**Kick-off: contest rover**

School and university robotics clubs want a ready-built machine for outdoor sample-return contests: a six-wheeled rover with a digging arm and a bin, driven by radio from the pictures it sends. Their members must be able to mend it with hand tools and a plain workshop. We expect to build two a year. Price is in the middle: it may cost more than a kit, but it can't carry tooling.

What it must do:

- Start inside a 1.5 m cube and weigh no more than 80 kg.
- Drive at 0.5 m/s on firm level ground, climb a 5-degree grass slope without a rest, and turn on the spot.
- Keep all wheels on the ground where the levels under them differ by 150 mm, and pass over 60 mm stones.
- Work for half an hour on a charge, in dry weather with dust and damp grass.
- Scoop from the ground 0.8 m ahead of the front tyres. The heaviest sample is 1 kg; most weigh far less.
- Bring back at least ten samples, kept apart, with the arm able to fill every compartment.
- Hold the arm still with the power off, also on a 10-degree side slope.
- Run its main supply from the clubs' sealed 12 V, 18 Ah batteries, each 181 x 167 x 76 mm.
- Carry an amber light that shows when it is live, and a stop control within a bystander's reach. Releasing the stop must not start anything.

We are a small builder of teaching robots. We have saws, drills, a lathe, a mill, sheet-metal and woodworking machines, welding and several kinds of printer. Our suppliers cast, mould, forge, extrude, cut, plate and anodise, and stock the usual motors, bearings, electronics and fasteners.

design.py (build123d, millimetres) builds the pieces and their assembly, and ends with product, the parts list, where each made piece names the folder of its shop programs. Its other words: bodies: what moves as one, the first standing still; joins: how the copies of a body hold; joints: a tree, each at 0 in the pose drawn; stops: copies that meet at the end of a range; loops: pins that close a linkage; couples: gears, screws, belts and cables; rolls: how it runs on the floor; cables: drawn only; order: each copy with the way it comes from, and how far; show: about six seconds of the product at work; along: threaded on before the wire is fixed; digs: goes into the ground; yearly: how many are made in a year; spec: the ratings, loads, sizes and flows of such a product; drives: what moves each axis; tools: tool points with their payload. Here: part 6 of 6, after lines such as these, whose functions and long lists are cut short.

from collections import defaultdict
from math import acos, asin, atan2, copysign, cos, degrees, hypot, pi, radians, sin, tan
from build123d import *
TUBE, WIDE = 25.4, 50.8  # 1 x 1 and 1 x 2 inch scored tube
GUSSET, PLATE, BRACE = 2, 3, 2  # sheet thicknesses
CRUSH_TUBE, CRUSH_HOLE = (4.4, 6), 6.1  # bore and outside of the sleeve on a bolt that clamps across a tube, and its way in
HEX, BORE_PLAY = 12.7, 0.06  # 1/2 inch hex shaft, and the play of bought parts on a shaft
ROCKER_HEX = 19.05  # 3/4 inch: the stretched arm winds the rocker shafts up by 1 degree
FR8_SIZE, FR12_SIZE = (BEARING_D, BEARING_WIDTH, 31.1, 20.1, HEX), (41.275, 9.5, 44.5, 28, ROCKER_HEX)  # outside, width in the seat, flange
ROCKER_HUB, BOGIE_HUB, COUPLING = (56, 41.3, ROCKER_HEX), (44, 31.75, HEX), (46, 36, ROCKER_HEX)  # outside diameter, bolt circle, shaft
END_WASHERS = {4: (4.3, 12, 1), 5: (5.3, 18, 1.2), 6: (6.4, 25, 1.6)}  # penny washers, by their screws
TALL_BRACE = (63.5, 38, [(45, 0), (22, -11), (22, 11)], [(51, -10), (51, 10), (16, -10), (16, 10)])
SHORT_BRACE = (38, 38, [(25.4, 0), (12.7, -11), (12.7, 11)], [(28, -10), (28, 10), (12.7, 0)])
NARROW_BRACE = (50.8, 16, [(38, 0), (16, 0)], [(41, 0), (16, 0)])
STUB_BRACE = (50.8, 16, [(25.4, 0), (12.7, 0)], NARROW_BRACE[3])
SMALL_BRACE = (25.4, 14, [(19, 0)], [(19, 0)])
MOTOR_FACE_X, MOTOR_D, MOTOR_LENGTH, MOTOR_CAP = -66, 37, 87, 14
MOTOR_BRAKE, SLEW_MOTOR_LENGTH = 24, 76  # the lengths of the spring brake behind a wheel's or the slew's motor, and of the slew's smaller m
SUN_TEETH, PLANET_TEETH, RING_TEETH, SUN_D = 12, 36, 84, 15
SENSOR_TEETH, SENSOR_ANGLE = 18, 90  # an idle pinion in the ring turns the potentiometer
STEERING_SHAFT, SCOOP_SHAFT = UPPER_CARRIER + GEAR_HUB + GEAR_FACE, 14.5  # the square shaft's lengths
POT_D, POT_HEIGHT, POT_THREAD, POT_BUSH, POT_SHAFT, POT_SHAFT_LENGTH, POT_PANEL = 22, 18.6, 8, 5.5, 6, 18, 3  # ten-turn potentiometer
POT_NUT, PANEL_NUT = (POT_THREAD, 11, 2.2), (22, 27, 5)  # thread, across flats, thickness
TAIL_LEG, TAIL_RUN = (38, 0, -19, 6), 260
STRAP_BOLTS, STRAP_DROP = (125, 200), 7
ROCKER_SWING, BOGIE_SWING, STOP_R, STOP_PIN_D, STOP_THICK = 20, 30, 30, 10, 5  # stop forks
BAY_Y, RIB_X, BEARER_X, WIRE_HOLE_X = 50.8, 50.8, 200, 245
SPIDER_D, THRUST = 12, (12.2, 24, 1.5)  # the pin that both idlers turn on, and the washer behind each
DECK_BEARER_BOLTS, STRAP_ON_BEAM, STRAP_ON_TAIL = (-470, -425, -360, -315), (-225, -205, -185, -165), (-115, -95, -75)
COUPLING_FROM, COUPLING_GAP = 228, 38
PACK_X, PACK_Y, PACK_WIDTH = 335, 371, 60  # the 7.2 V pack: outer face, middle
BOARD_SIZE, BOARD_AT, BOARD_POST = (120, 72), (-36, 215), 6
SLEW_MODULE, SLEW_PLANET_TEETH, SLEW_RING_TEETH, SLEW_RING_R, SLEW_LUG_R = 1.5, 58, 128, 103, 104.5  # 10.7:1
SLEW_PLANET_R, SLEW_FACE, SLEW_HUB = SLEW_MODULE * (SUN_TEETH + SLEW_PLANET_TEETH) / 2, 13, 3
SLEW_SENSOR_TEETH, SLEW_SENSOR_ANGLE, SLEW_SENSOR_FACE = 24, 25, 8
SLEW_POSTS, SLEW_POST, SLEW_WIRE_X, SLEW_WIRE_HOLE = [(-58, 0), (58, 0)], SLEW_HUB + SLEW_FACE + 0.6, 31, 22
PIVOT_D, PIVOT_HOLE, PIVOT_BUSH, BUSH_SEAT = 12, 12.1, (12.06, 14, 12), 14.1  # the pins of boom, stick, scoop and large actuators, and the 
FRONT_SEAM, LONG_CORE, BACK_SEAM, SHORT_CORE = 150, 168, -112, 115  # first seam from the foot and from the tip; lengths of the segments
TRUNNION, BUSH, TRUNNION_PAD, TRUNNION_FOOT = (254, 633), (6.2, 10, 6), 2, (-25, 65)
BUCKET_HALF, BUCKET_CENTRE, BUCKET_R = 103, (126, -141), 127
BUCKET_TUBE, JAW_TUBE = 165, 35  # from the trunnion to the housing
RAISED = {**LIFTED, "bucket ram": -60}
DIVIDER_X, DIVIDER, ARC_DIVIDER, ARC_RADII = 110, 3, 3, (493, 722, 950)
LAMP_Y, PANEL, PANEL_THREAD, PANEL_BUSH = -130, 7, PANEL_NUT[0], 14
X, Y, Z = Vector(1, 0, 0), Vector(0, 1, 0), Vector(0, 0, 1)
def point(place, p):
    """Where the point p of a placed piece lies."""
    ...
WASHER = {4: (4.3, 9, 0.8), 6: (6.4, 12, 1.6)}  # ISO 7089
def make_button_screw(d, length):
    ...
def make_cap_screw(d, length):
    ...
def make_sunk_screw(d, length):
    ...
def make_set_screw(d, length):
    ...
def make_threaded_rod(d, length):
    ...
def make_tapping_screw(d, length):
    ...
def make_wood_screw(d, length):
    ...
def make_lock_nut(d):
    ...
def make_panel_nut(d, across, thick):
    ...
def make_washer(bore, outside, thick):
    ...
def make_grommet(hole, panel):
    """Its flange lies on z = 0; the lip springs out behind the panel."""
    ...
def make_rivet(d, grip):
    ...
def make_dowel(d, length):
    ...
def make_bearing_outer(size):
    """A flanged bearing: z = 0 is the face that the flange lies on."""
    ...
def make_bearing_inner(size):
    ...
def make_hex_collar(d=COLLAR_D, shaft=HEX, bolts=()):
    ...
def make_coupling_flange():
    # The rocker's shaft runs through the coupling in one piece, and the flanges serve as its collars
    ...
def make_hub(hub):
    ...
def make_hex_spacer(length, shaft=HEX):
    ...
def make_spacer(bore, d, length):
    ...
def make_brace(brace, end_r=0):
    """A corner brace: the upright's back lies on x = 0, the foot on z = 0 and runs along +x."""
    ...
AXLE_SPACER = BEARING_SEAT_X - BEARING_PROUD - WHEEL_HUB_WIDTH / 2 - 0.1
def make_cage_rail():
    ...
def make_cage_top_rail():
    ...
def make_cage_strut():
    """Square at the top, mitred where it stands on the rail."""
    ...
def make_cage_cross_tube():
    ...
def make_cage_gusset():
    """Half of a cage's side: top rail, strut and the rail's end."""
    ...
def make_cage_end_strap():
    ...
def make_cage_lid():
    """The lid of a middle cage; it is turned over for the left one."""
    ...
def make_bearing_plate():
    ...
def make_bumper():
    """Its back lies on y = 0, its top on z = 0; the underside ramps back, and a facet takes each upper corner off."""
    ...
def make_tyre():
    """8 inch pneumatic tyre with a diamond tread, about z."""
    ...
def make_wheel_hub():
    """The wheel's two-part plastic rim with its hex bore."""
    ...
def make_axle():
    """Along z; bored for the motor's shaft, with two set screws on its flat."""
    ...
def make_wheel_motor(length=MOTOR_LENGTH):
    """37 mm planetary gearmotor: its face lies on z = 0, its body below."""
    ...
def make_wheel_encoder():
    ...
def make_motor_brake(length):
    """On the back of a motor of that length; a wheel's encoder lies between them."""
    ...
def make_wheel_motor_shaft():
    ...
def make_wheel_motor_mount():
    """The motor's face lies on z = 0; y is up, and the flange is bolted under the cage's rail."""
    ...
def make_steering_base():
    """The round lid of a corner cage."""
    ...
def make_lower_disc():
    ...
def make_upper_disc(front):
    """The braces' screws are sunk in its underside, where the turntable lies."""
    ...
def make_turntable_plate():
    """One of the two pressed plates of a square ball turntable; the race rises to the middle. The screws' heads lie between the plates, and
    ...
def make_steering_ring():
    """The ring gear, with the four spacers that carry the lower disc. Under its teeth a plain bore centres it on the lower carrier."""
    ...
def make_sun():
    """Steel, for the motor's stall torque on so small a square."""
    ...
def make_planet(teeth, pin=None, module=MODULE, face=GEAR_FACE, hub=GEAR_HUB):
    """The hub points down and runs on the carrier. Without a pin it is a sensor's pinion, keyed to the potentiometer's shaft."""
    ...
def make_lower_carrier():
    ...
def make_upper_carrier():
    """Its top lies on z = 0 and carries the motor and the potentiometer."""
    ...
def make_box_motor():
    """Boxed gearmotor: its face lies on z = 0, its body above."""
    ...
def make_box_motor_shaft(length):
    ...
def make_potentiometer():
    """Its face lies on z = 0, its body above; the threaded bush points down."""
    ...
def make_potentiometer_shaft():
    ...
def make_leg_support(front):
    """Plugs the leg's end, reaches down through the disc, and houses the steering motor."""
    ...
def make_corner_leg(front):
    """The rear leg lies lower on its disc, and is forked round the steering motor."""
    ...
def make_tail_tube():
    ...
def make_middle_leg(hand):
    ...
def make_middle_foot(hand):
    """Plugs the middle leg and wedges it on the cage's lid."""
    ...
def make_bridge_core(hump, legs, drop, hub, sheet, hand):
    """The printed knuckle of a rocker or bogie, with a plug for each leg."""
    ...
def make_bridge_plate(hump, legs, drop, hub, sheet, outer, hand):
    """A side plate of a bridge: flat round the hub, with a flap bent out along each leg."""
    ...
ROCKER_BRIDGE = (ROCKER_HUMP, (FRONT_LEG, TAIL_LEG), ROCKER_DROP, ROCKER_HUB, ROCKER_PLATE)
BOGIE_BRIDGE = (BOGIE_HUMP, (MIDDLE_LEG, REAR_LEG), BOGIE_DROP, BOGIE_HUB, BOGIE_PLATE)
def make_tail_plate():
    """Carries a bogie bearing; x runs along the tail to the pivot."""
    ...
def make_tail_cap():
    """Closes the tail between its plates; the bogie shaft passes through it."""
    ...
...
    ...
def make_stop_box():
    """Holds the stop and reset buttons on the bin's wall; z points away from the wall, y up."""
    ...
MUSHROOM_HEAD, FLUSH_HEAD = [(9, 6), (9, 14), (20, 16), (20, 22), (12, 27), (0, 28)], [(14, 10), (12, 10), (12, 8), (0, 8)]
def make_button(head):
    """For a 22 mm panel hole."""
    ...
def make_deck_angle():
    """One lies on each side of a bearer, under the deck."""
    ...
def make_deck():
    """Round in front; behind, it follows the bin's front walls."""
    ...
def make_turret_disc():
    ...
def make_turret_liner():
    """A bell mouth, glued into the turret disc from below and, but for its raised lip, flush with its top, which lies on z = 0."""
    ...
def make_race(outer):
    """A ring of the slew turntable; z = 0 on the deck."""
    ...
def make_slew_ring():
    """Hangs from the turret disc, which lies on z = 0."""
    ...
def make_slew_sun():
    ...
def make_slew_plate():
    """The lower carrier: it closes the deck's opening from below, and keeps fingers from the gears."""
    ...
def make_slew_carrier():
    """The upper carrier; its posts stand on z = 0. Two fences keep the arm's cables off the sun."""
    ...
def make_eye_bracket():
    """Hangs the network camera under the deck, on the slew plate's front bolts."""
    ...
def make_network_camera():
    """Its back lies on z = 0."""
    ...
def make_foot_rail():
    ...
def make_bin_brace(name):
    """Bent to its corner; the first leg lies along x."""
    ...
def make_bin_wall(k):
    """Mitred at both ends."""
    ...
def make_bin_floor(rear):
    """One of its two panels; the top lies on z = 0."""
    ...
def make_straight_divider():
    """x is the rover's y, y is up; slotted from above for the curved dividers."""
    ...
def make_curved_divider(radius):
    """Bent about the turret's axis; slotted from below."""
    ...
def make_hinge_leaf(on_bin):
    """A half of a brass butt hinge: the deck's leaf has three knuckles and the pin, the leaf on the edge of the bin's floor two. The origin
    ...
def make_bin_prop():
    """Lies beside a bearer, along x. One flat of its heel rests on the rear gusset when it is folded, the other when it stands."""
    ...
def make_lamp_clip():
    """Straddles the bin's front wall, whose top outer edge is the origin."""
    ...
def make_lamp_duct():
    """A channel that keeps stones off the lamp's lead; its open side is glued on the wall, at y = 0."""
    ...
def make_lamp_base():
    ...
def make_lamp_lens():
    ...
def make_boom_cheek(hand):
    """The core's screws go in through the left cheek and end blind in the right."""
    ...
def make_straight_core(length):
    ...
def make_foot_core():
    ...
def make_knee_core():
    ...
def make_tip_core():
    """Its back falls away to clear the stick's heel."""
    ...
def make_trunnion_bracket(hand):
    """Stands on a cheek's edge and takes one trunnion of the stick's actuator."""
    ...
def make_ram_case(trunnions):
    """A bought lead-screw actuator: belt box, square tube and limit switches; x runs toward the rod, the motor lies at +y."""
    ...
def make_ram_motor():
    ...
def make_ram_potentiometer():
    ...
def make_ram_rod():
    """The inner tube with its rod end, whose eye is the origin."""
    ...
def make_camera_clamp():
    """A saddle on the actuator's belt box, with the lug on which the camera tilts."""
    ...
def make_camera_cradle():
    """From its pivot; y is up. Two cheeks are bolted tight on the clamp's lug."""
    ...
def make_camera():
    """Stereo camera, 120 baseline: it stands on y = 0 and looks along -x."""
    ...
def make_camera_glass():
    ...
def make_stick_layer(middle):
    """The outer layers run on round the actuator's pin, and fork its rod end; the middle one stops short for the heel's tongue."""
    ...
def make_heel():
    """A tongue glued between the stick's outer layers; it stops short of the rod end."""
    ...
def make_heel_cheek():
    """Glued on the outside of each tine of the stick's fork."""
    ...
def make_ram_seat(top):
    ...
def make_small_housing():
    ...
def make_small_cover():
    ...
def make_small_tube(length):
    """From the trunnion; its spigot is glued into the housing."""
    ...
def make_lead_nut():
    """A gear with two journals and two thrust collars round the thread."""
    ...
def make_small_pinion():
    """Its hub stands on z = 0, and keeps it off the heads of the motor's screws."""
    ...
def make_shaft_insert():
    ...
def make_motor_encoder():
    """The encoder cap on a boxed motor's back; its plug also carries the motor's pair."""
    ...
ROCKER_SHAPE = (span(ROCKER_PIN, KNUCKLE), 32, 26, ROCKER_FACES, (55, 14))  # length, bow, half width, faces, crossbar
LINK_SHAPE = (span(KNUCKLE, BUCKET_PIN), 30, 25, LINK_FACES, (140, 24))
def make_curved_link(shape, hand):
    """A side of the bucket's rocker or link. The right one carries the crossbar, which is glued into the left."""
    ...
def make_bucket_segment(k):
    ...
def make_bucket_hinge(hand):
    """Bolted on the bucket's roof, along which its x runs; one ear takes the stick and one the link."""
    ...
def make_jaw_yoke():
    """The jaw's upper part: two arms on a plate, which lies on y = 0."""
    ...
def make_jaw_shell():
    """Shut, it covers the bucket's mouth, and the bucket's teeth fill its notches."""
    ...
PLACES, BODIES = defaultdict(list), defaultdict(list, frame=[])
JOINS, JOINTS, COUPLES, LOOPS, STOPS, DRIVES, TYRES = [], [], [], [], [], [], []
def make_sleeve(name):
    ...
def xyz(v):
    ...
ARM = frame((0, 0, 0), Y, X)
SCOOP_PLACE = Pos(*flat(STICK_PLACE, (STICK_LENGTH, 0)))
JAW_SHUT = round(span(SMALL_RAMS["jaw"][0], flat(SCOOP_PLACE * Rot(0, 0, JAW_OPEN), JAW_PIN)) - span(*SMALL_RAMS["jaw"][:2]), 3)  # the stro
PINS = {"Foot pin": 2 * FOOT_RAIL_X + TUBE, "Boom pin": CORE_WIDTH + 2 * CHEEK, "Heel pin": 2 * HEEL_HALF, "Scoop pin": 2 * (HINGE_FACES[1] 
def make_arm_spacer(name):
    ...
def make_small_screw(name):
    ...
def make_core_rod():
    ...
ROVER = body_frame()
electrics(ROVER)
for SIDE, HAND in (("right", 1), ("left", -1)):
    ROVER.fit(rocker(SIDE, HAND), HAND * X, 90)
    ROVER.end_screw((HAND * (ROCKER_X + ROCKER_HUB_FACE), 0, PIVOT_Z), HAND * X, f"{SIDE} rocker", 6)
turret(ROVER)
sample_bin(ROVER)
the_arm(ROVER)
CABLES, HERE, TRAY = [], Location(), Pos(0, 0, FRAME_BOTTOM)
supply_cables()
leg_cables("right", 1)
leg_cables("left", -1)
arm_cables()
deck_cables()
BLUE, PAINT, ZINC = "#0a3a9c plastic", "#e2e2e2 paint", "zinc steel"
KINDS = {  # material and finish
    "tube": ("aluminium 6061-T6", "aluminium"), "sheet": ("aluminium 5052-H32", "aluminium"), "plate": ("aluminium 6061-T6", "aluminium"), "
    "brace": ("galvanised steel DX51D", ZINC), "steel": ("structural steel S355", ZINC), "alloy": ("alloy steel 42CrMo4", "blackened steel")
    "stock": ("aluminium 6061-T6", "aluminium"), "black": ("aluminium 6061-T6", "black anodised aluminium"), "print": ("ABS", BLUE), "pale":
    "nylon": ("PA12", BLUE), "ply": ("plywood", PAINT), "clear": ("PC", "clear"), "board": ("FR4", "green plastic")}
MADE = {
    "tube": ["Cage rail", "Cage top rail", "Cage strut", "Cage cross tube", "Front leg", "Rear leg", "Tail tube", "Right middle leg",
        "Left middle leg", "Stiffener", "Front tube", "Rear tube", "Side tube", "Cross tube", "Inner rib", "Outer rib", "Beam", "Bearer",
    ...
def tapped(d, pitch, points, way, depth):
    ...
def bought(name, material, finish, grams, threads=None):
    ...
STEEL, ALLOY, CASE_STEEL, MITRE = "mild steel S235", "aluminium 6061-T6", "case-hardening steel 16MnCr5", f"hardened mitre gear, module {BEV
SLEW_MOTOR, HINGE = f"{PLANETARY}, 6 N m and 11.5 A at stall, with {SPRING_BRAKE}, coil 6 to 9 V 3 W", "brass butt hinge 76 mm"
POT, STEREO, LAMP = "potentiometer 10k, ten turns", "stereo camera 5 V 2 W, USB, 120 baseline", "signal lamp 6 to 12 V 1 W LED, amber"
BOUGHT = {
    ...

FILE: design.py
    "Stereo camera": bought(STEREO, ALLOY, "aluminium", 150, tapped(6, 1, [(0, 0, 0)], Y, 8)), "Camera glass": bought(STEREO, "glass", "black plastic", 9),
    "Network camera": bought("network camera 5 V 3 W", "ABS", "white plastic", 95, tapped(6, 1, [(0, 0, 0)], Z, 9)),
    "Potentiometer nut": bought("panel nut M8x0.75", "brass C360", ZINC, 1, tapped(POT_THREAD, 0.75, [(0, 0, 0)], Z, POT_NUT[2])),
    "Panel nut": bought("panel nut M22x1.5", "PA6", "black plastic", 2, tapped(PANEL_THREAD, 1.5, [(0, 0, 0)], Z, PANEL_NUT[2])),
    "Hinge deck leaf": bought(HINGE, "brass C260", "brass", 54), "Hinge bin leaf": bought(HINGE, "brass C260", "brass", 32),
}
STANDARDS = {"Screw": "ISO7380", "Cap screw": "ISO4762", "Sunk screw": "ISO10642", "Set screw": "ISO4026", "Threaded rod": "ROD",
             "Nut": "ISO10511", "Washer": "ISO7089", "Tapping screw": "TAPPING", "Wood screw": "WOOD", "Rivet": "RIVET", "Dowel": "ISO2338"}


def described(name):
    if name in BOUGHT:
        return BOUGHT[name]
    kind, _, size = name.rpartition(" ")
    if kind in STANDARDS:
        return {"bought": f"{STANDARDS[kind]} {size}", **({"material": "aluminium 5052-H32", "finish": "aluminium"} if kind == "Rivet" else {"finish": ZINC} if kind in ("Screw", "Cap screw", "Sunk screw") else {})}
    material, finish = next(KINDS[kind] for kind, names in MADE.items() if name in names)
    return {"folder": name.lower().replace(" ", "_"), "material": material, "finish": finish}


def depth(body):
    """How many joints lie between the frame and a body."""
    return 0 if body == "frame" else 1 + depth(next(joint["on"] for joint in JOINTS if joint["moves"] == body))


def copies(name, piece):
    return [place * piece for place in PLACES[name]]


if __name__ == "__main__":
    assembly = Compound(children=[
        *copies("Cross tube", make_cross_tube()),  # Cross tube
        *copies("Spider", make_spider()),  # Spider
        *copies("Bevel idler", make_bevel_gear(True)),  # Bevel idler
        *copies("Thrust washer", make_washer(*THRUST)),  # Thrust washer
        *copies("Penny washer M5", make_washer(*END_WASHERS[5])),  # Penny washer M5
        *copies("Rocker shaft", make_hex_shaft(ROCKER_SHAFT, ROCKER_HEX, 6)),  # Rocker shaft
        *copies("Inner rib", make_rib(True)),  # Inner rib
        *copies("Main bearing outer ring", make_bearing_outer(FR12_SIZE)),  # Main bearing outer ring
        *copies("Main bearing inner ring", make_bearing_inner(FR12_SIZE)),  # Main bearing inner ring
        *copies("Bevel gear", make_bevel_gear(False)),  # Bevel gear
        *copies("Penny washer M6", make_washer(*END_WASHERS[6])),  # Penny washer M6
        *copies("Penny washer M4", make_washer(*END_WASHERS[4])),  # Penny washer M4
        *copies("Outer rib", make_rib(False)),  # Outer rib
        *copies("Coupling flange", make_coupling_flange()),  # Coupling flange
        *copies("Coupling spacer", make_spacer(4.4, 11, COUPLING_GAP)),  # Coupling spacer
        *copies("Fork spacer", make_hex_spacer(FORK_SPACER, ROCKER_HEX)),  # Fork spacer
        *copies("Rocker stop fork", make_stop_fork(ROCKER_SWING, 0, ROCKER_HEX)),  # Rocker stop fork
        *copies("Side tube", make_side_tube()),  # Side tube
        *copies("Stop pin sleeve", make_sleeve("Stop pin sleeve")),  # Stop pin sleeve
        *copies("Bearing block", make_bearing_block()),  # Bearing block
        *copies("Block spacer", make_sleeve("Block spacer")),  # Block spacer
        *copies("Stop bush", make_washer(*BUSH)),  # Stop bush
        *copies("Rocker spacer", make_hex_spacer(ROCKER_SPACER, ROCKER_HEX)),  # Rocker spacer
        *copies("Tee gusset", make_tee_gusset()),  # Tee gusset
        *copies("Gear guard", make_gear_guard()),  # Gear guard
        *copies("Frame crush tube", make_sleeve("Frame crush tube")),  # Frame crush tube
        *copies("Narrow brace", make_brace(NARROW_BRACE)),  # Narrow brace
        *copies("Front tube", make_end_tube(False)),  # Front tube
        *copies("Rear tube", make_end_tube(True)),  # Rear tube
        *copies("Beam", make_beam()),  # Beam
        *copies("Beam tail", make_beam_tail()),  # Beam tail
        *copies("Corner gusset", make_corner_gusset()),  # Corner gusset
        *copies("Beam strap", make_beam_strap(STRAP_ON_TAIL[-1])),  # Beam strap
        *copies("Beam tie", make_beam_strap(BAY_Y)),  # Beam tie
        *copies("Bearer", make_bearer()),  # Bearer
        *copies("Deck bearer", make_deck_bearer()),  # Deck bearer
        *copies("Short crush tube", make_sleeve("Short crush tube")),  # Short crush tube
        *copies("Prop sleeve", make_sleeve("Prop sleeve")),  # Prop sleeve
        *copies("Bin prop", make_bin_prop()),  # Bin prop
        *copies("Beam cap", make_tube_cap(TUBE, WIDE, 14)),  # Beam cap
        *copies("Tray", make_tray()),  # Tray
        *copies("Controller", make_unit("Controller")),  # Controller
        *copies("Power panel", make_unit("Power panel")),  # Power panel
        *copies("Motor controller", make_unit("Motor controller")),  # Motor controller
        *copies("Wireless bridge", make_unit("Wireless bridge")),  # Wireless bridge
        *copies("Regulator", make_unit("Regulator")),  # Regulator
        *copies("Contactor", make_unit("Contactor")),  # Contactor
        *copies("Breaker", make_unit("Breaker")),  # Breaker
        *copies("Fuse holder", make_unit("Fuse holder")),  # Fuse holder
        *copies("Tray rail", make_tray_rail()),  # Tray rail
        *copies("Board post", make_spacer(3.3, 7, BOARD_POST)),  # Board post
        *copies("Expansion board", make_expansion_board()),  # Expansion board
        *copies("Driver rack", make_driver_rack()),  # Driver rack
        *copies("Small motor driver", make_small_driver()),  # Small motor driver
        *copies("Driver bar", make_driver_bar()),  # Driver bar
        *copies("Battery pad", make_battery_pad()),  # Battery pad
        *copies("Battery", make_battery()),  # Battery
        *copies("Battery post", make_sleeve("Battery post")),  # Battery post
        *copies("Battery bar", make_battery_bar()),  # Battery bar
        *copies("Long crush tube", make_sleeve("Long crush tube")),  # Long crush tube
        *copies("Pack mount", make_pack_mount()),  # Pack mount
        *copies("Pack saddle", make_pack_saddle()),  # Pack saddle
        *copies("Servo pack", make_battery(PACK_WIDTH)),  # Servo pack
        *copies("Pack post", make_sleeve("Pack post")),  # Pack post
        *copies("Pack bar", make_pack_bar()),  # Pack bar
        *copies("Right rocker core", make_bridge_core(*ROCKER_BRIDGE, 1)),  # Right rocker core
        *copies("Front leg", make_corner_leg(True)),  # Front leg
        *copies("Tail tube", make_tail_tube()),  # Tail tube
        *copies("Right rocker outer plate", make_bridge_plate(*ROCKER_BRIDGE, True, 1)),  # Right rocker outer plate
        *copies("Rocker hub", make_hub(ROCKER_HUB)),  # Rocker hub
        *copies("Right rocker inner plate", make_bridge_plate(*ROCKER_BRIDGE, False, 1)),  # Right rocker inner plate
        *copies("Cage rail", make_cage_rail()),  # Cage rail
        *copies("Cage gusset", make_cage_gusset()),  # Cage gusset
        *copies("Cage top rail", make_cage_top_rail()),  # Cage top rail
        *copies("Cage strut", make_cage_strut()),  # Cage strut
        *copies("Bearing plate", make_bearing_plate()),  # Bearing plate
        *copies("Bearing outer ring", make_bearing_outer(FR8_SIZE)),  # Bearing outer ring
        *copies("Bearing inner ring", make_bearing_inner(FR8_SIZE)),  # Bearing inner ring
        *copies("Cage cross tube", make_cage_cross_tube()),  # Cage cross tube
        *copies("Bumper", make_bumper()),  # Bumper
        *copies("Cage end strap", make_cage_end_strap()),  # Cage end strap
        *copies("Steering base", make_steering_base()),  # Steering base
        *copies("Steering ring", make_steering_ring()),  # Steering ring
        *copies("Lower disc", make_lower_disc()),  # Lower disc
        *copies("Turntable lower plate", make_turntable_plate()),  # Turntable lower plate
        *copies("Turntable upper plate", make_turntable_plate()),  # Turntable upper plate
        *copies("Front disc", make_upper_disc(True)),  # Front disc
        *copies("Tyre", make_tyre()),  # Tyre
        *copies("Wheel hub", make_wheel_hub()),  # Wheel hub
        *copies("Axle spacer", make_hex_spacer(AXLE_SPACER)),  # Axle spacer
        *copies("Axle", make_axle()),  # Axle
        *copies("Hex collar", make_hex_collar()),  # Hex collar
        *copies("Wheel motor mount", make_wheel_motor_mount()),  # Wheel motor mount
        *copies("Wheel motor", make_wheel_motor()),  # Wheel motor
        *copies("Wheel encoder", make_wheel_encoder()),  # Wheel encoder
        *copies("Wheel brake", make_motor_brake(MOTOR_LENGTH + MOTOR_CAP)),  # Wheel brake
        *copies("Wheel motor shaft", make_wheel_motor_shaft()),  # Wheel motor shaft
        *copies("Front leg support", make_leg_support(True)),  # Front leg support
        *copies("Tall brace", make_brace(TALL_BRACE)),  # Tall brace
        *copies("Short brace", make_brace(SHORT_BRACE)),  # Short brace
        *copies("Upper carrier", make_upper_carrier()),  # Upper carrier
        *copies("Boxed motor", make_box_motor()),  # Boxed motor
        *copies("Boxed motor shaft", make_box_motor_shaft(STEERING_SHAFT)),  # Boxed motor shaft
        *copies("Potentiometer", make_potentiometer()),  # Potentiometer
        *copies("Potentiometer shaft", make_potentiometer_shaft()),  # Potentiometer shaft
        *copies("Potentiometer nut", make_panel_nut(*POT_NUT)),  # Potentiometer nut
        *copies("Sun gear", make_sun()),  # Sun gear
        *copies("Planet gear", make_planet(PLANET_TEETH, 4)),  # Planet gear
        *copies("Sensor pinion", make_planet(SENSOR_TEETH)),  # Sensor pinion
        *copies("Lower carrier", make_lower_carrier()),  # Lower carrier
        *copies("Cable clip", make_cable_clip()),  # Cable clip

        *copies("Tail cap", make_tail_cap()),  # Tail cap
        *copies("Tail plate", make_tail_plate()),  # Tail plate
        *copies("Stiffener", make_stiffener()),  # Stiffener
        *copies("Small cap", make_tube_cap(TUBE, TUBE)),  # Small cap
        *copies("Strap spacer", make_spacer(4.4, 16, STRAP_DROP)),  # Strap spacer
        *copies("Tail strap", make_tail_strap()),  # Tail strap
        *copies("Bogie shaft", make_hex_shaft(BOGIE_SHAFT)),  # Bogie shaft
        *copies("Bogie stop fork", make_stop_fork(BOGIE_SWING, 180 + TAIL_LEG[2], HEX)),  # Bogie stop fork
        *copies("Bogie spacer", make_hex_spacer(BOGIE_SPACER)),  # Bogie spacer
        *copies("Right bogie core", make_bridge_core(*BOGIE_BRIDGE, 1)),  # Right bogie core
        *copies("Right middle leg", make_middle_leg(1)),  # Right middle leg
        *copies("Rear leg", make_corner_leg(False)),  # Rear leg
        *copies("Right bogie outer plate", make_bridge_plate(*BOGIE_BRIDGE, True, 1)),  # Right bogie outer plate
        *copies("Bogie hub", make_hub(BOGIE_HUB)),  # Bogie hub
        *copies("Right bogie inner plate", make_bridge_plate(*BOGIE_BRIDGE, False, 1)),  # Right bogie inner plate
        *copies("Rear disc", make_upper_disc(False)),  # Rear disc
        *copies("Rear leg support", make_leg_support(False)),  # Rear leg support
        *copies("Stub brace", make_brace(STUB_BRACE)),  # Stub brace
        *copies("Right middle foot", make_middle_foot(1)),  # Right middle foot
        *copies("Small brace", make_brace(SMALL_BRACE, 6)),  # Small brace
        *copies("Cage lid", make_cage_lid()),  # Cage lid
        *copies("Left rocker core", make_bridge_core(*ROCKER_BRIDGE, -1)),  # Left rocker core
        *copies("Left rocker outer plate", make_bridge_plate(*ROCKER_BRIDGE, True, -1)),  # Left rocker outer plate
        *copies("Left rocker inner plate", make_bridge_plate(*ROCKER_BRIDGE, False, -1)),  # Left rocker inner plate
        *copies("Left bogie core", make_bridge_core(*BOGIE_BRIDGE, -1)),  # Left bogie core
        *copies("Left middle leg", make_middle_leg(-1)),  # Left middle leg
        *copies("Left bogie outer plate", make_bridge_plate(*BOGIE_BRIDGE, True, -1)),  # Left bogie outer plate
        *copies("Left bogie inner plate", make_bridge_plate(*BOGIE_BRIDGE, False, -1)),  # Left bogie inner plate
        *copies("Left middle foot", make_middle_foot(-1)),  # Left middle foot
        *copies("Deck", make_deck()),  # Deck
        *copies("Inner race", make_race(False)),  # Inner race
        *copies("Outer race", make_race(True)),  # Outer race
        *copies("Slew plate", make_slew_plate()),  # Slew plate
        *copies("Plate grommet", make_grommet(SLEW_WIRE_HOLE, PLATE)),  # Plate grommet
        *copies("Slew motor", make_wheel_motor(SLEW_MOTOR_LENGTH)),  # Slew motor
        *copies("Slew brake", make_motor_brake(SLEW_MOTOR_LENGTH)),  # Slew brake
        *copies("Slew motor shaft", make_wheel_motor_shaft()),  # Slew motor shaft
        *copies("Slew sensor pinion", make_planet(SLEW_SENSOR_TEETH, None, SLEW_MODULE, SLEW_SENSOR_FACE)),  # Slew sensor pinion
        *copies("Planet sleeve", make_sleeve("Planet sleeve")),  # Planet sleeve
        *copies("Slew sun", make_slew_sun()),  # Slew sun
        *copies("Slew planet", make_planet(SLEW_PLANET_TEETH, CRUSH_TUBE[1], SLEW_MODULE, SLEW_FACE, SLEW_HUB)),  # Slew planet
        *copies("Slew carrier", make_slew_carrier()),  # Slew carrier
        *copies("Camera hanger", make_eye_bracket()),  # Camera hanger
        *copies("Network camera", make_network_camera()),  # Network camera
        *copies("Turret disc", make_turret_disc()),  # Turret disc
        *copies("Turret liner", make_turret_liner()),  # Turret liner
        *copies("Slew ring", make_slew_ring()),  # Slew ring
        *copies("Foot rail", make_foot_rail()),  # Foot rail
        *copies("Rail cap", make_tube_cap(TUBE, WIDE)),  # Rail cap
        *copies("Pointed cap", make_tube_cap(TUBE, WIDE, 6)),  # Pointed cap
        *copies("Deck angle", make_deck_angle()),  # Deck angle
        *copies("Front floor", make_bin_floor(False)),  # Front floor
        *copies("Rear floor", make_bin_floor(True)),  # Rear floor
        *copies("Right throat wall", make_bin_wall(0)),  # Right throat wall
        *copies("Right nose wall", make_bin_wall(1)),  # Right nose wall
        *copies("Right side wall", make_bin_wall(2)),  # Right side wall
        *copies("Right tail wall", make_bin_wall(3)),  # Right tail wall
        *copies("Rear wall", make_bin_wall(4)),  # Rear wall
        *copies("Left tail wall", make_bin_wall(5)),  # Left tail wall
        *copies("Left side wall", make_bin_wall(6)),  # Left side wall
        *copies("Left nose wall", make_bin_wall(7)),  # Left nose wall
        *copies("Left throat wall", make_bin_wall(8)),  # Left throat wall
        *copies("Front wall", make_bin_wall(9)),  # Front wall
        *copies("Straight divider", make_straight_divider()),  # Straight divider
        *copies("Nose brace", make_bin_brace("Nose brace")),  # Nose brace
        *copies("Tail brace", make_bin_brace("Tail brace")),  # Tail brace
        *copies("Rear divider brace", make_bin_brace("Rear divider brace")),  # Rear divider brace
        *copies("Front divider brace", make_bin_brace("Front divider brace")),  # Front divider brace
        *copies("Inner divider", make_curved_divider(ARC_RADII[0])),  # Inner divider
        *copies("Middle divider", make_curved_divider(ARC_RADII[1])),  # Middle divider
        *copies("Outer divider", make_curved_divider(ARC_RADII[2])),  # Outer divider
        *copies("Hinge bin leaf", make_hinge_leaf(True)),  # Hinge bin leaf
        *copies("Hinge deck leaf", make_hinge_leaf(False)),  # Hinge deck leaf
        *copies("Stop box", make_stop_box()),  # Stop box
        *copies("Stop button", make_button(MUSHROOM_HEAD)),  # Stop button
        *copies("Reset button", make_button(FLUSH_HEAD)),  # Reset button
        *copies("Panel nut", make_panel_nut(*PANEL_NUT)),  # Panel nut
        *copies("Lamp duct", make_lamp_duct()),  # Lamp duct
        *copies("Lamp clip", make_lamp_clip()),  # Lamp clip
        *copies("Lamp base", make_lamp_base()),  # Lamp base
        *copies("Lamp lens", make_lamp_lens()),  # Lamp lens
        *copies("Boom ram case", make_ram_case(False)),  # Boom ram case
        *copies("Boom ram motor", make_ram_motor()),  # Boom ram motor
        *copies("Boom ram potentiometer", make_ram_potentiometer()),  # Boom ram potentiometer
        *copies("Boom ram rod", make_ram_rod()),  # Boom ram rod
        *copies("Ram foot spacer", make_arm_spacer("Ram foot spacer")),  # Ram foot spacer
        *copies("Foot pin", make_pin(PIVOT_D, PINS["Foot pin"])),  # Foot pin
        *copies("Right cheek", make_boom_cheek(1)),  # Right cheek
        *copies("Foot core", make_foot_core()),  # Foot core
        *copies("Long core", make_straight_core(LONG_CORE)),  # Long core
        *copies("Knee core", make_knee_core()),  # Knee core
        *copies("Short core", make_straight_core(SHORT_CORE)),  # Short core
        *copies("Tip core", make_tip_core()),  # Tip core
        *copies("Left cheek", make_boom_cheek(-1)),  # Left cheek
        *copies("Pivot bush", make_washer(*PIVOT_BUSH)),  # Pivot bush
        *copies("Boom spacer", make_arm_spacer("Boom spacer")),  # Boom spacer
        *copies("Ram eye spacer", make_arm_spacer("Ram eye spacer")),  # Ram eye spacer
        *copies("Boom pin", make_pin(PIVOT_D, PINS["Boom pin"])),  # Boom pin
        *copies("Stick side", make_stick_layer(False)),  # Stick side
        *copies("Stick middle", make_stick_layer(True)),  # Stick middle
        *copies("Heel", make_heel()),  # Heel
        *copies("Heel cheek", make_heel_cheek()),  # Heel cheek
        *copies("Bucket actuator seat", make_ram_seat(True)),  # Bucket actuator seat
        *copies("Jaw actuator seat", make_ram_seat(False)),  # Jaw actuator seat
        *copies("Tip spacer", make_arm_spacer("Tip spacer")),  # Tip spacer
        *copies("Jaw shell", make_jaw_shell()),  # Jaw shell
        *copies("Jaw yoke", make_jaw_yoke()),  # Jaw yoke
        *copies("Bucket roof", make_bucket_segment(0)),  # Bucket roof
        *copies("Bucket back", make_bucket_segment(1)),  # Bucket back
        *copies("Bucket belly", make_bucket_segment(2)),  # Bucket belly
        *copies("Bucket lip", make_bucket_segment(3)),  # Bucket lip
        *copies("Right bucket hinge", make_bucket_hinge(1)),  # Right bucket hinge
        *copies("Left bucket hinge", make_bucket_hinge(-1)),  # Left bucket hinge
        *copies("Right bucket rocker", make_curved_link(ROCKER_SHAPE, 1)),  # Right bucket rocker
        *copies("Left bucket rocker", make_curved_link(ROCKER_SHAPE, -1)),  # Left bucket rocker
        *copies("Right bucket link", make_curved_link(LINK_SHAPE, 1)),  # Right bucket link
        *copies("Left bucket link", make_curved_link(LINK_SHAPE, -1)),  # Left bucket link
        *copies("Actuator housing", make_small_housing()),  # Actuator housing
        *copies("Scoop motor", make_box_motor()),  # Scoop motor
        *copies("Scoop motor encoder", make_motor_encoder()),  # Scoop motor encoder
        *copies("Scoop motor shaft", make_box_motor_shaft(SCOOP_SHAFT)),  # Scoop motor shaft
        *copies("Lead nut", make_lead_nut()),  # Lead nut
        *copies("Actuator pinion", make_small_pinion()),  # Actuator pinion
        *copies("Shaft insert", make_shaft_insert()),  # Shaft insert
        *copies("Actuator cover", make_small_cover()),  # Actuator cover
        *copies("Bucket lead screw", make_small_screw("bucket")),  # Bucket lead screw
        *copies("Core rod", make_core_rod()),  # Core rod
        *copies("Bucket actuator tube", make_small_tube(BUCKET_TUBE)),  # Bucket actuator tube
        *copies("Jaw lead screw", make_small_screw("jaw")),  # Jaw lead screw
        *copies("Jaw actuator tube", make_small_tube(JAW_TUBE)),  # Jaw actuator tube
        *copies("Stick spacer", make_arm_spacer("Stick spacer")),  # Stick spacer
        *copies("Stick ram case", make_ram_case(True)),  # Stick ram case
        *copies("Stick ram motor", make_ram_motor()),  # Stick ram motor
        *copies("Stick ram potentiometer", make_ram_potentiometer()),  # Stick ram potentiometer
        *copies("Stick ram rod", make_ram_rod()),  # Stick ram rod
        *copies("Camera clamp", make_camera_clamp()),  # Camera clamp
        *copies("Camera cradle", make_camera_cradle()),  # Camera cradle
        *copies("Stereo camera", make_camera()),  # Stereo camera
        *copies("Camera glass", make_camera_glass()),  # Camera glass
        *copies("Right trunnion bracket", make_trunnion_bracket(1)),  # Right trunnion bracket
        *copies("Left trunnion bracket", make_trunnion_bracket(-1)),  # Left trunnion bracket
        *copies("Trunnion bush", make_washer(*BUSH)),  # Trunnion bush
        *copies("Heel pin", make_pin(PIVOT_D, PINS["Heel pin"])),  # Heel pin
        *copies("Scoop pin", make_pin(PIVOT_D, PINS["Scoop pin"])),  # Scoop pin
        *copies("Cap screw M4x50", make_cap_screw(4, 50)),  # Cap screw M4x50
        *copies("Cap screw M4x60", make_cap_screw(4, 60)),  # Cap screw M4x60
        *copies("Cap screw M4x65", make_cap_screw(4, 65)),  # Cap screw M4x65
        *copies("Cap screw M4x70", make_cap_screw(4, 70)),  # Cap screw M4x70
        *copies("Cap screw M4x75", make_cap_screw(4, 75)),  # Cap screw M4x75
        *copies("Cap screw M4x90", make_cap_screw(4, 90)),  # Cap screw M4x90
        *copies("Cap screw M6x120", make_cap_screw(6, 120)),  # Cap screw M6x120
        *copies("Cap screw M6x150", make_cap_screw(6, 150)),  # Cap screw M6x150
        *copies("Cap screw M6x70", make_cap_screw(6, 70)),  # Cap screw M6x70
        *copies("Cap screw M6x80", make_cap_screw(6, 80)),  # Cap screw M6x80
        *copies("Dowel 4x20", make_dowel(4, 20)),  # Dowel 4x20
        *copies("Nut M3", make_lock_nut(3)),  # Nut M3
        *copies("Nut M4", make_lock_nut(4)),  # Nut M4
        *copies("Nut M6", make_lock_nut(6)),  # Nut M6
        *copies("Rivet 4x3.2", make_rivet(4, 3.2)),  # Rivet 4x3.2
        *copies("Rivet 4x3.6", make_rivet(4, 3.6)),  # Rivet 4x3.6
        *copies("Rivet 4x4", make_rivet(4, 4)),  # Rivet 4x4
        *copies("Rivet 4x4.2", make_rivet(4, 4.2)),  # Rivet 4x4.2
        *copies("Rivet 4x4.6", make_rivet(4, 4.6)),  # Rivet 4x4.6
        *copies("Rivet 4x5", make_rivet(4, 5)),  # Rivet 4x5
        *copies("Rivet 4x6.6", make_rivet(4, 6.6)),  # Rivet 4x6.6
        *copies("Screw M3x12", make_button_screw(3, 12)),  # Screw M3x12
        *copies("Screw M3x16", make_button_screw(3, 16)),  # Screw M3x16
        *copies("Screw M3x8", make_button_screw(3, 8)),  # Screw M3x8
        *copies("Screw M4x10", make_button_screw(4, 10)),  # Screw M4x10
        *copies("Screw M4x12", make_button_screw(4, 12)),  # Screw M4x12
        *copies("Screw M4x20", make_button_screw(4, 20)),  # Screw M4x20
        *copies("Screw M4x25", make_button_screw(4, 25)),  # Screw M4x25
        *copies("Screw M4x30", make_button_screw(4, 30)),  # Screw M4x30
        *copies("Screw M4x35", make_button_screw(4, 35)),  # Screw M4x35
        *copies("Screw M4x40", make_button_screw(4, 40)),  # Screw M4x40
        *copies("Screw M4x45", make_button_screw(4, 45)),  # Screw M4x45
        *copies("Screw M5x10", make_button_screw(5, 10)),  # Screw M5x10
        *copies("Screw M5x20", make_button_screw(5, 20)),  # Screw M5x20
        *copies("Screw M5x25", make_button_screw(5, 25)),  # Screw M5x25
        *copies("Screw M6x12", make_button_screw(6, 12)),  # Screw M6x12
        *copies("Screw M6x16", make_button_screw(6, 16)),  # Screw M6x16
        *copies("Screw M6x45", make_button_screw(6, 45)),  # Screw M6x45
        *copies("Screw M6x55", make_button_screw(6, 55)),  # Screw M6x55
        *copies("Screw M6x70", make_button_screw(6, 70)),  # Screw M6x70
        *copies("Set screw M4x10", make_set_screw(4, 10)),  # Set screw M4x10
        *copies("Set screw M4x4", make_set_screw(4, 4)),  # Set screw M4x4
        *copies("Sunk screw M4x12", make_sunk_screw(4, 12)),  # Sunk screw M4x12
        *copies("Threaded rod M4x120", make_threaded_rod(4, 120)),  # Threaded rod M4x120
        *copies("Tapping screw 2.9x13", make_tapping_screw(2.9, 13)),  # Tapping screw 2.9x13
        *copies("Tapping screw 2.9x9.5", make_tapping_screw(2.9, 9.5)),  # Tapping screw 2.9x9.5
        *copies("Tapping screw 3.5x13", make_tapping_screw(3.5, 13)),  # Tapping screw 3.5x13
        *copies("Tapping screw 3.5x25", make_tapping_screw(3.5, 25)),  # Tapping screw 3.5x25
        *copies("Tapping screw 4.2x13", make_tapping_screw(4.2, 13)),  # Tapping screw 4.2x13
        *copies("Tapping screw 4.2x25", make_tapping_screw(4.2, 25)),  # Tapping screw 4.2x25
        *copies("Tapping screw 4.2x38", make_tapping_screw(4.2, 38)),  # Tapping screw 4.2x38
        *copies("Washer M4", make_washer(*WASHER[4])),  # Washer M4
        *copies("Washer M6", make_washer(*WASHER[6])),  # Washer M6
        *copies("Wood screw 3.5x40", make_wood_screw(3.5, 40)),  # Wood screw 3.5x40
        *copies("Wood screw 3x20", make_wood_screw(3, 20)),  # Wood screw 3x20
        *copies("Wood screw 3x25", make_wood_screw(3, 25)),  # Wood screw 3x25
        *copies("Wood screw 4x25", make_wood_screw(4, 25)),  # Wood screw 4x25
        *copies("Wood screw 4x75", make_wood_screw(4, 75)),  # Wood screw 4x75
    ])

product = {
    "name": "Six-wheel sample-return rover with excavator arm",
    "yearly": 2,
    "pieces": {name: described(name) for name in PLACES},
    "bodies": dict(BODIES),
    "joins": JOINS,  # set screws, and screws without a lock nut that go into metal, also get thread locker
    "joints": sorted(JOINTS, key=lambda joint: depth(joint["moves"])),
    "stops": STOPS,
    "loops": LOOPS,
    "couples": COUPLES,
    "drives": DRIVES,
    "rolls": {"along": [0, -1, 0], "wheels": TYRES},
    "digs": ["Bucket lip-1", "Bucket belly-1", "Jaw shell-1"],
    "tools": [{"on": "Bucket lip-1", "at": xyz(point(ARM * SCOOP_PLACE, (*BUCKET_CENTRE, 0))), "payload_kg": 1}],
    # 12 V: two 18 Ah batteries in parallel, 120 A breaker, contactor, fused panel. The stop button lies in the contactor's coil circuit and cuts all drives;
    #   the contactor's back contact then shorts the panel, so that the motors brake through their controllers' diodes, and the spring brakes of wheels and slew close.
    #   Behind the stop button the coil is fed through the contactor's own auxiliary contact, with the reset button across that: releasing the stop starts nothing.
    #   The panel feeds eight 60 A motor controllers: six for the wheels (7.5 A fuses, 1.5 mm2; 5.8 A rated, 13.8 A at stall) and two for the large actuators
    #   (40 A fuses, two cores of 6 mm2 each; 30 A rated, 60 A for a moment). Each has a lead from one of the controller's ten PWM ports.
    #   Each wheel's brake coil, 0.25 A, lies across the supply of its motor controller, through the two thin cores in the wheel's cable.
    # 7.2 V: the 10 Ah pack, 30 A fuse, the contactor's second pole, expansion board (60 A plug, 6 mm2). The board feeds seven 10 A drivers through 10 A plugs:
    #   four steering motors, bucket and jaw (4.8 A at stall) and slew (6.9 A). The lamp has a self-resetting fuse of 0.3 A, the slew's brake one of 0.75 A and a transistor.
    # 3.3 V, made on the board from the 7.2 V: a PWM chip commands the seven drivers and the brake, and a converter reads the pack and the seven potentiometers
    #   (steering, slew, boom and stick); both are on the controller's I2C lines. A stop clears the PWM chip and pulls a digital line low,
    #   on which the controller drops every command until its operator enables it again.
    # 5 V, from the controller: six wheel encoders on keyed plugs of the board, which with I2C, the stop's line and the PWM chip's enable fill the MXP port's 16 digital lines,
    #   and the scoop's two encoders, whose cores are broken out of their motors' cables, on four of its ten digital ports.
    # 12 V, 5 A: the regulator, fed from the breaker through a 7.5 A fuse as is the contactor's coil, supplies controller and wireless bridge.
    #   Both cameras hang on the controller: 2.1 A in all.
    "cables": CABLES,
    "order": ROVER.steps,
    "show": [
        {"move": {"roll": 400, **RAISED}, "seconds": 1},
        {"move": {"slew": 180, "right front steering": 43, "left front steering": -43, "right rear steering": -43, "left rear steering": 43}, "seconds": 1.2},
        {"move": {"boom ram": -66, "stick ram": 68, "bucket ram": -70}, "seconds": 1},
        {"move": {"boom ram": -58, "stick ram": 80, "bucket ram": 0, "jaw ram": JAW_SHUT}, "seconds": 0.7},
        {"move": {"boom ram": 125}, "seconds": 0.8},
        {"move": {"slew": -18}, "seconds": 1.2},
        {"move": {"jaw ram": -10, "bucket ram": -40}, "light": True, "seconds": 0.5}],
    "spec": {"grams": 69000, "volts": 12, "size": [1360, 1630, 1370]},
}
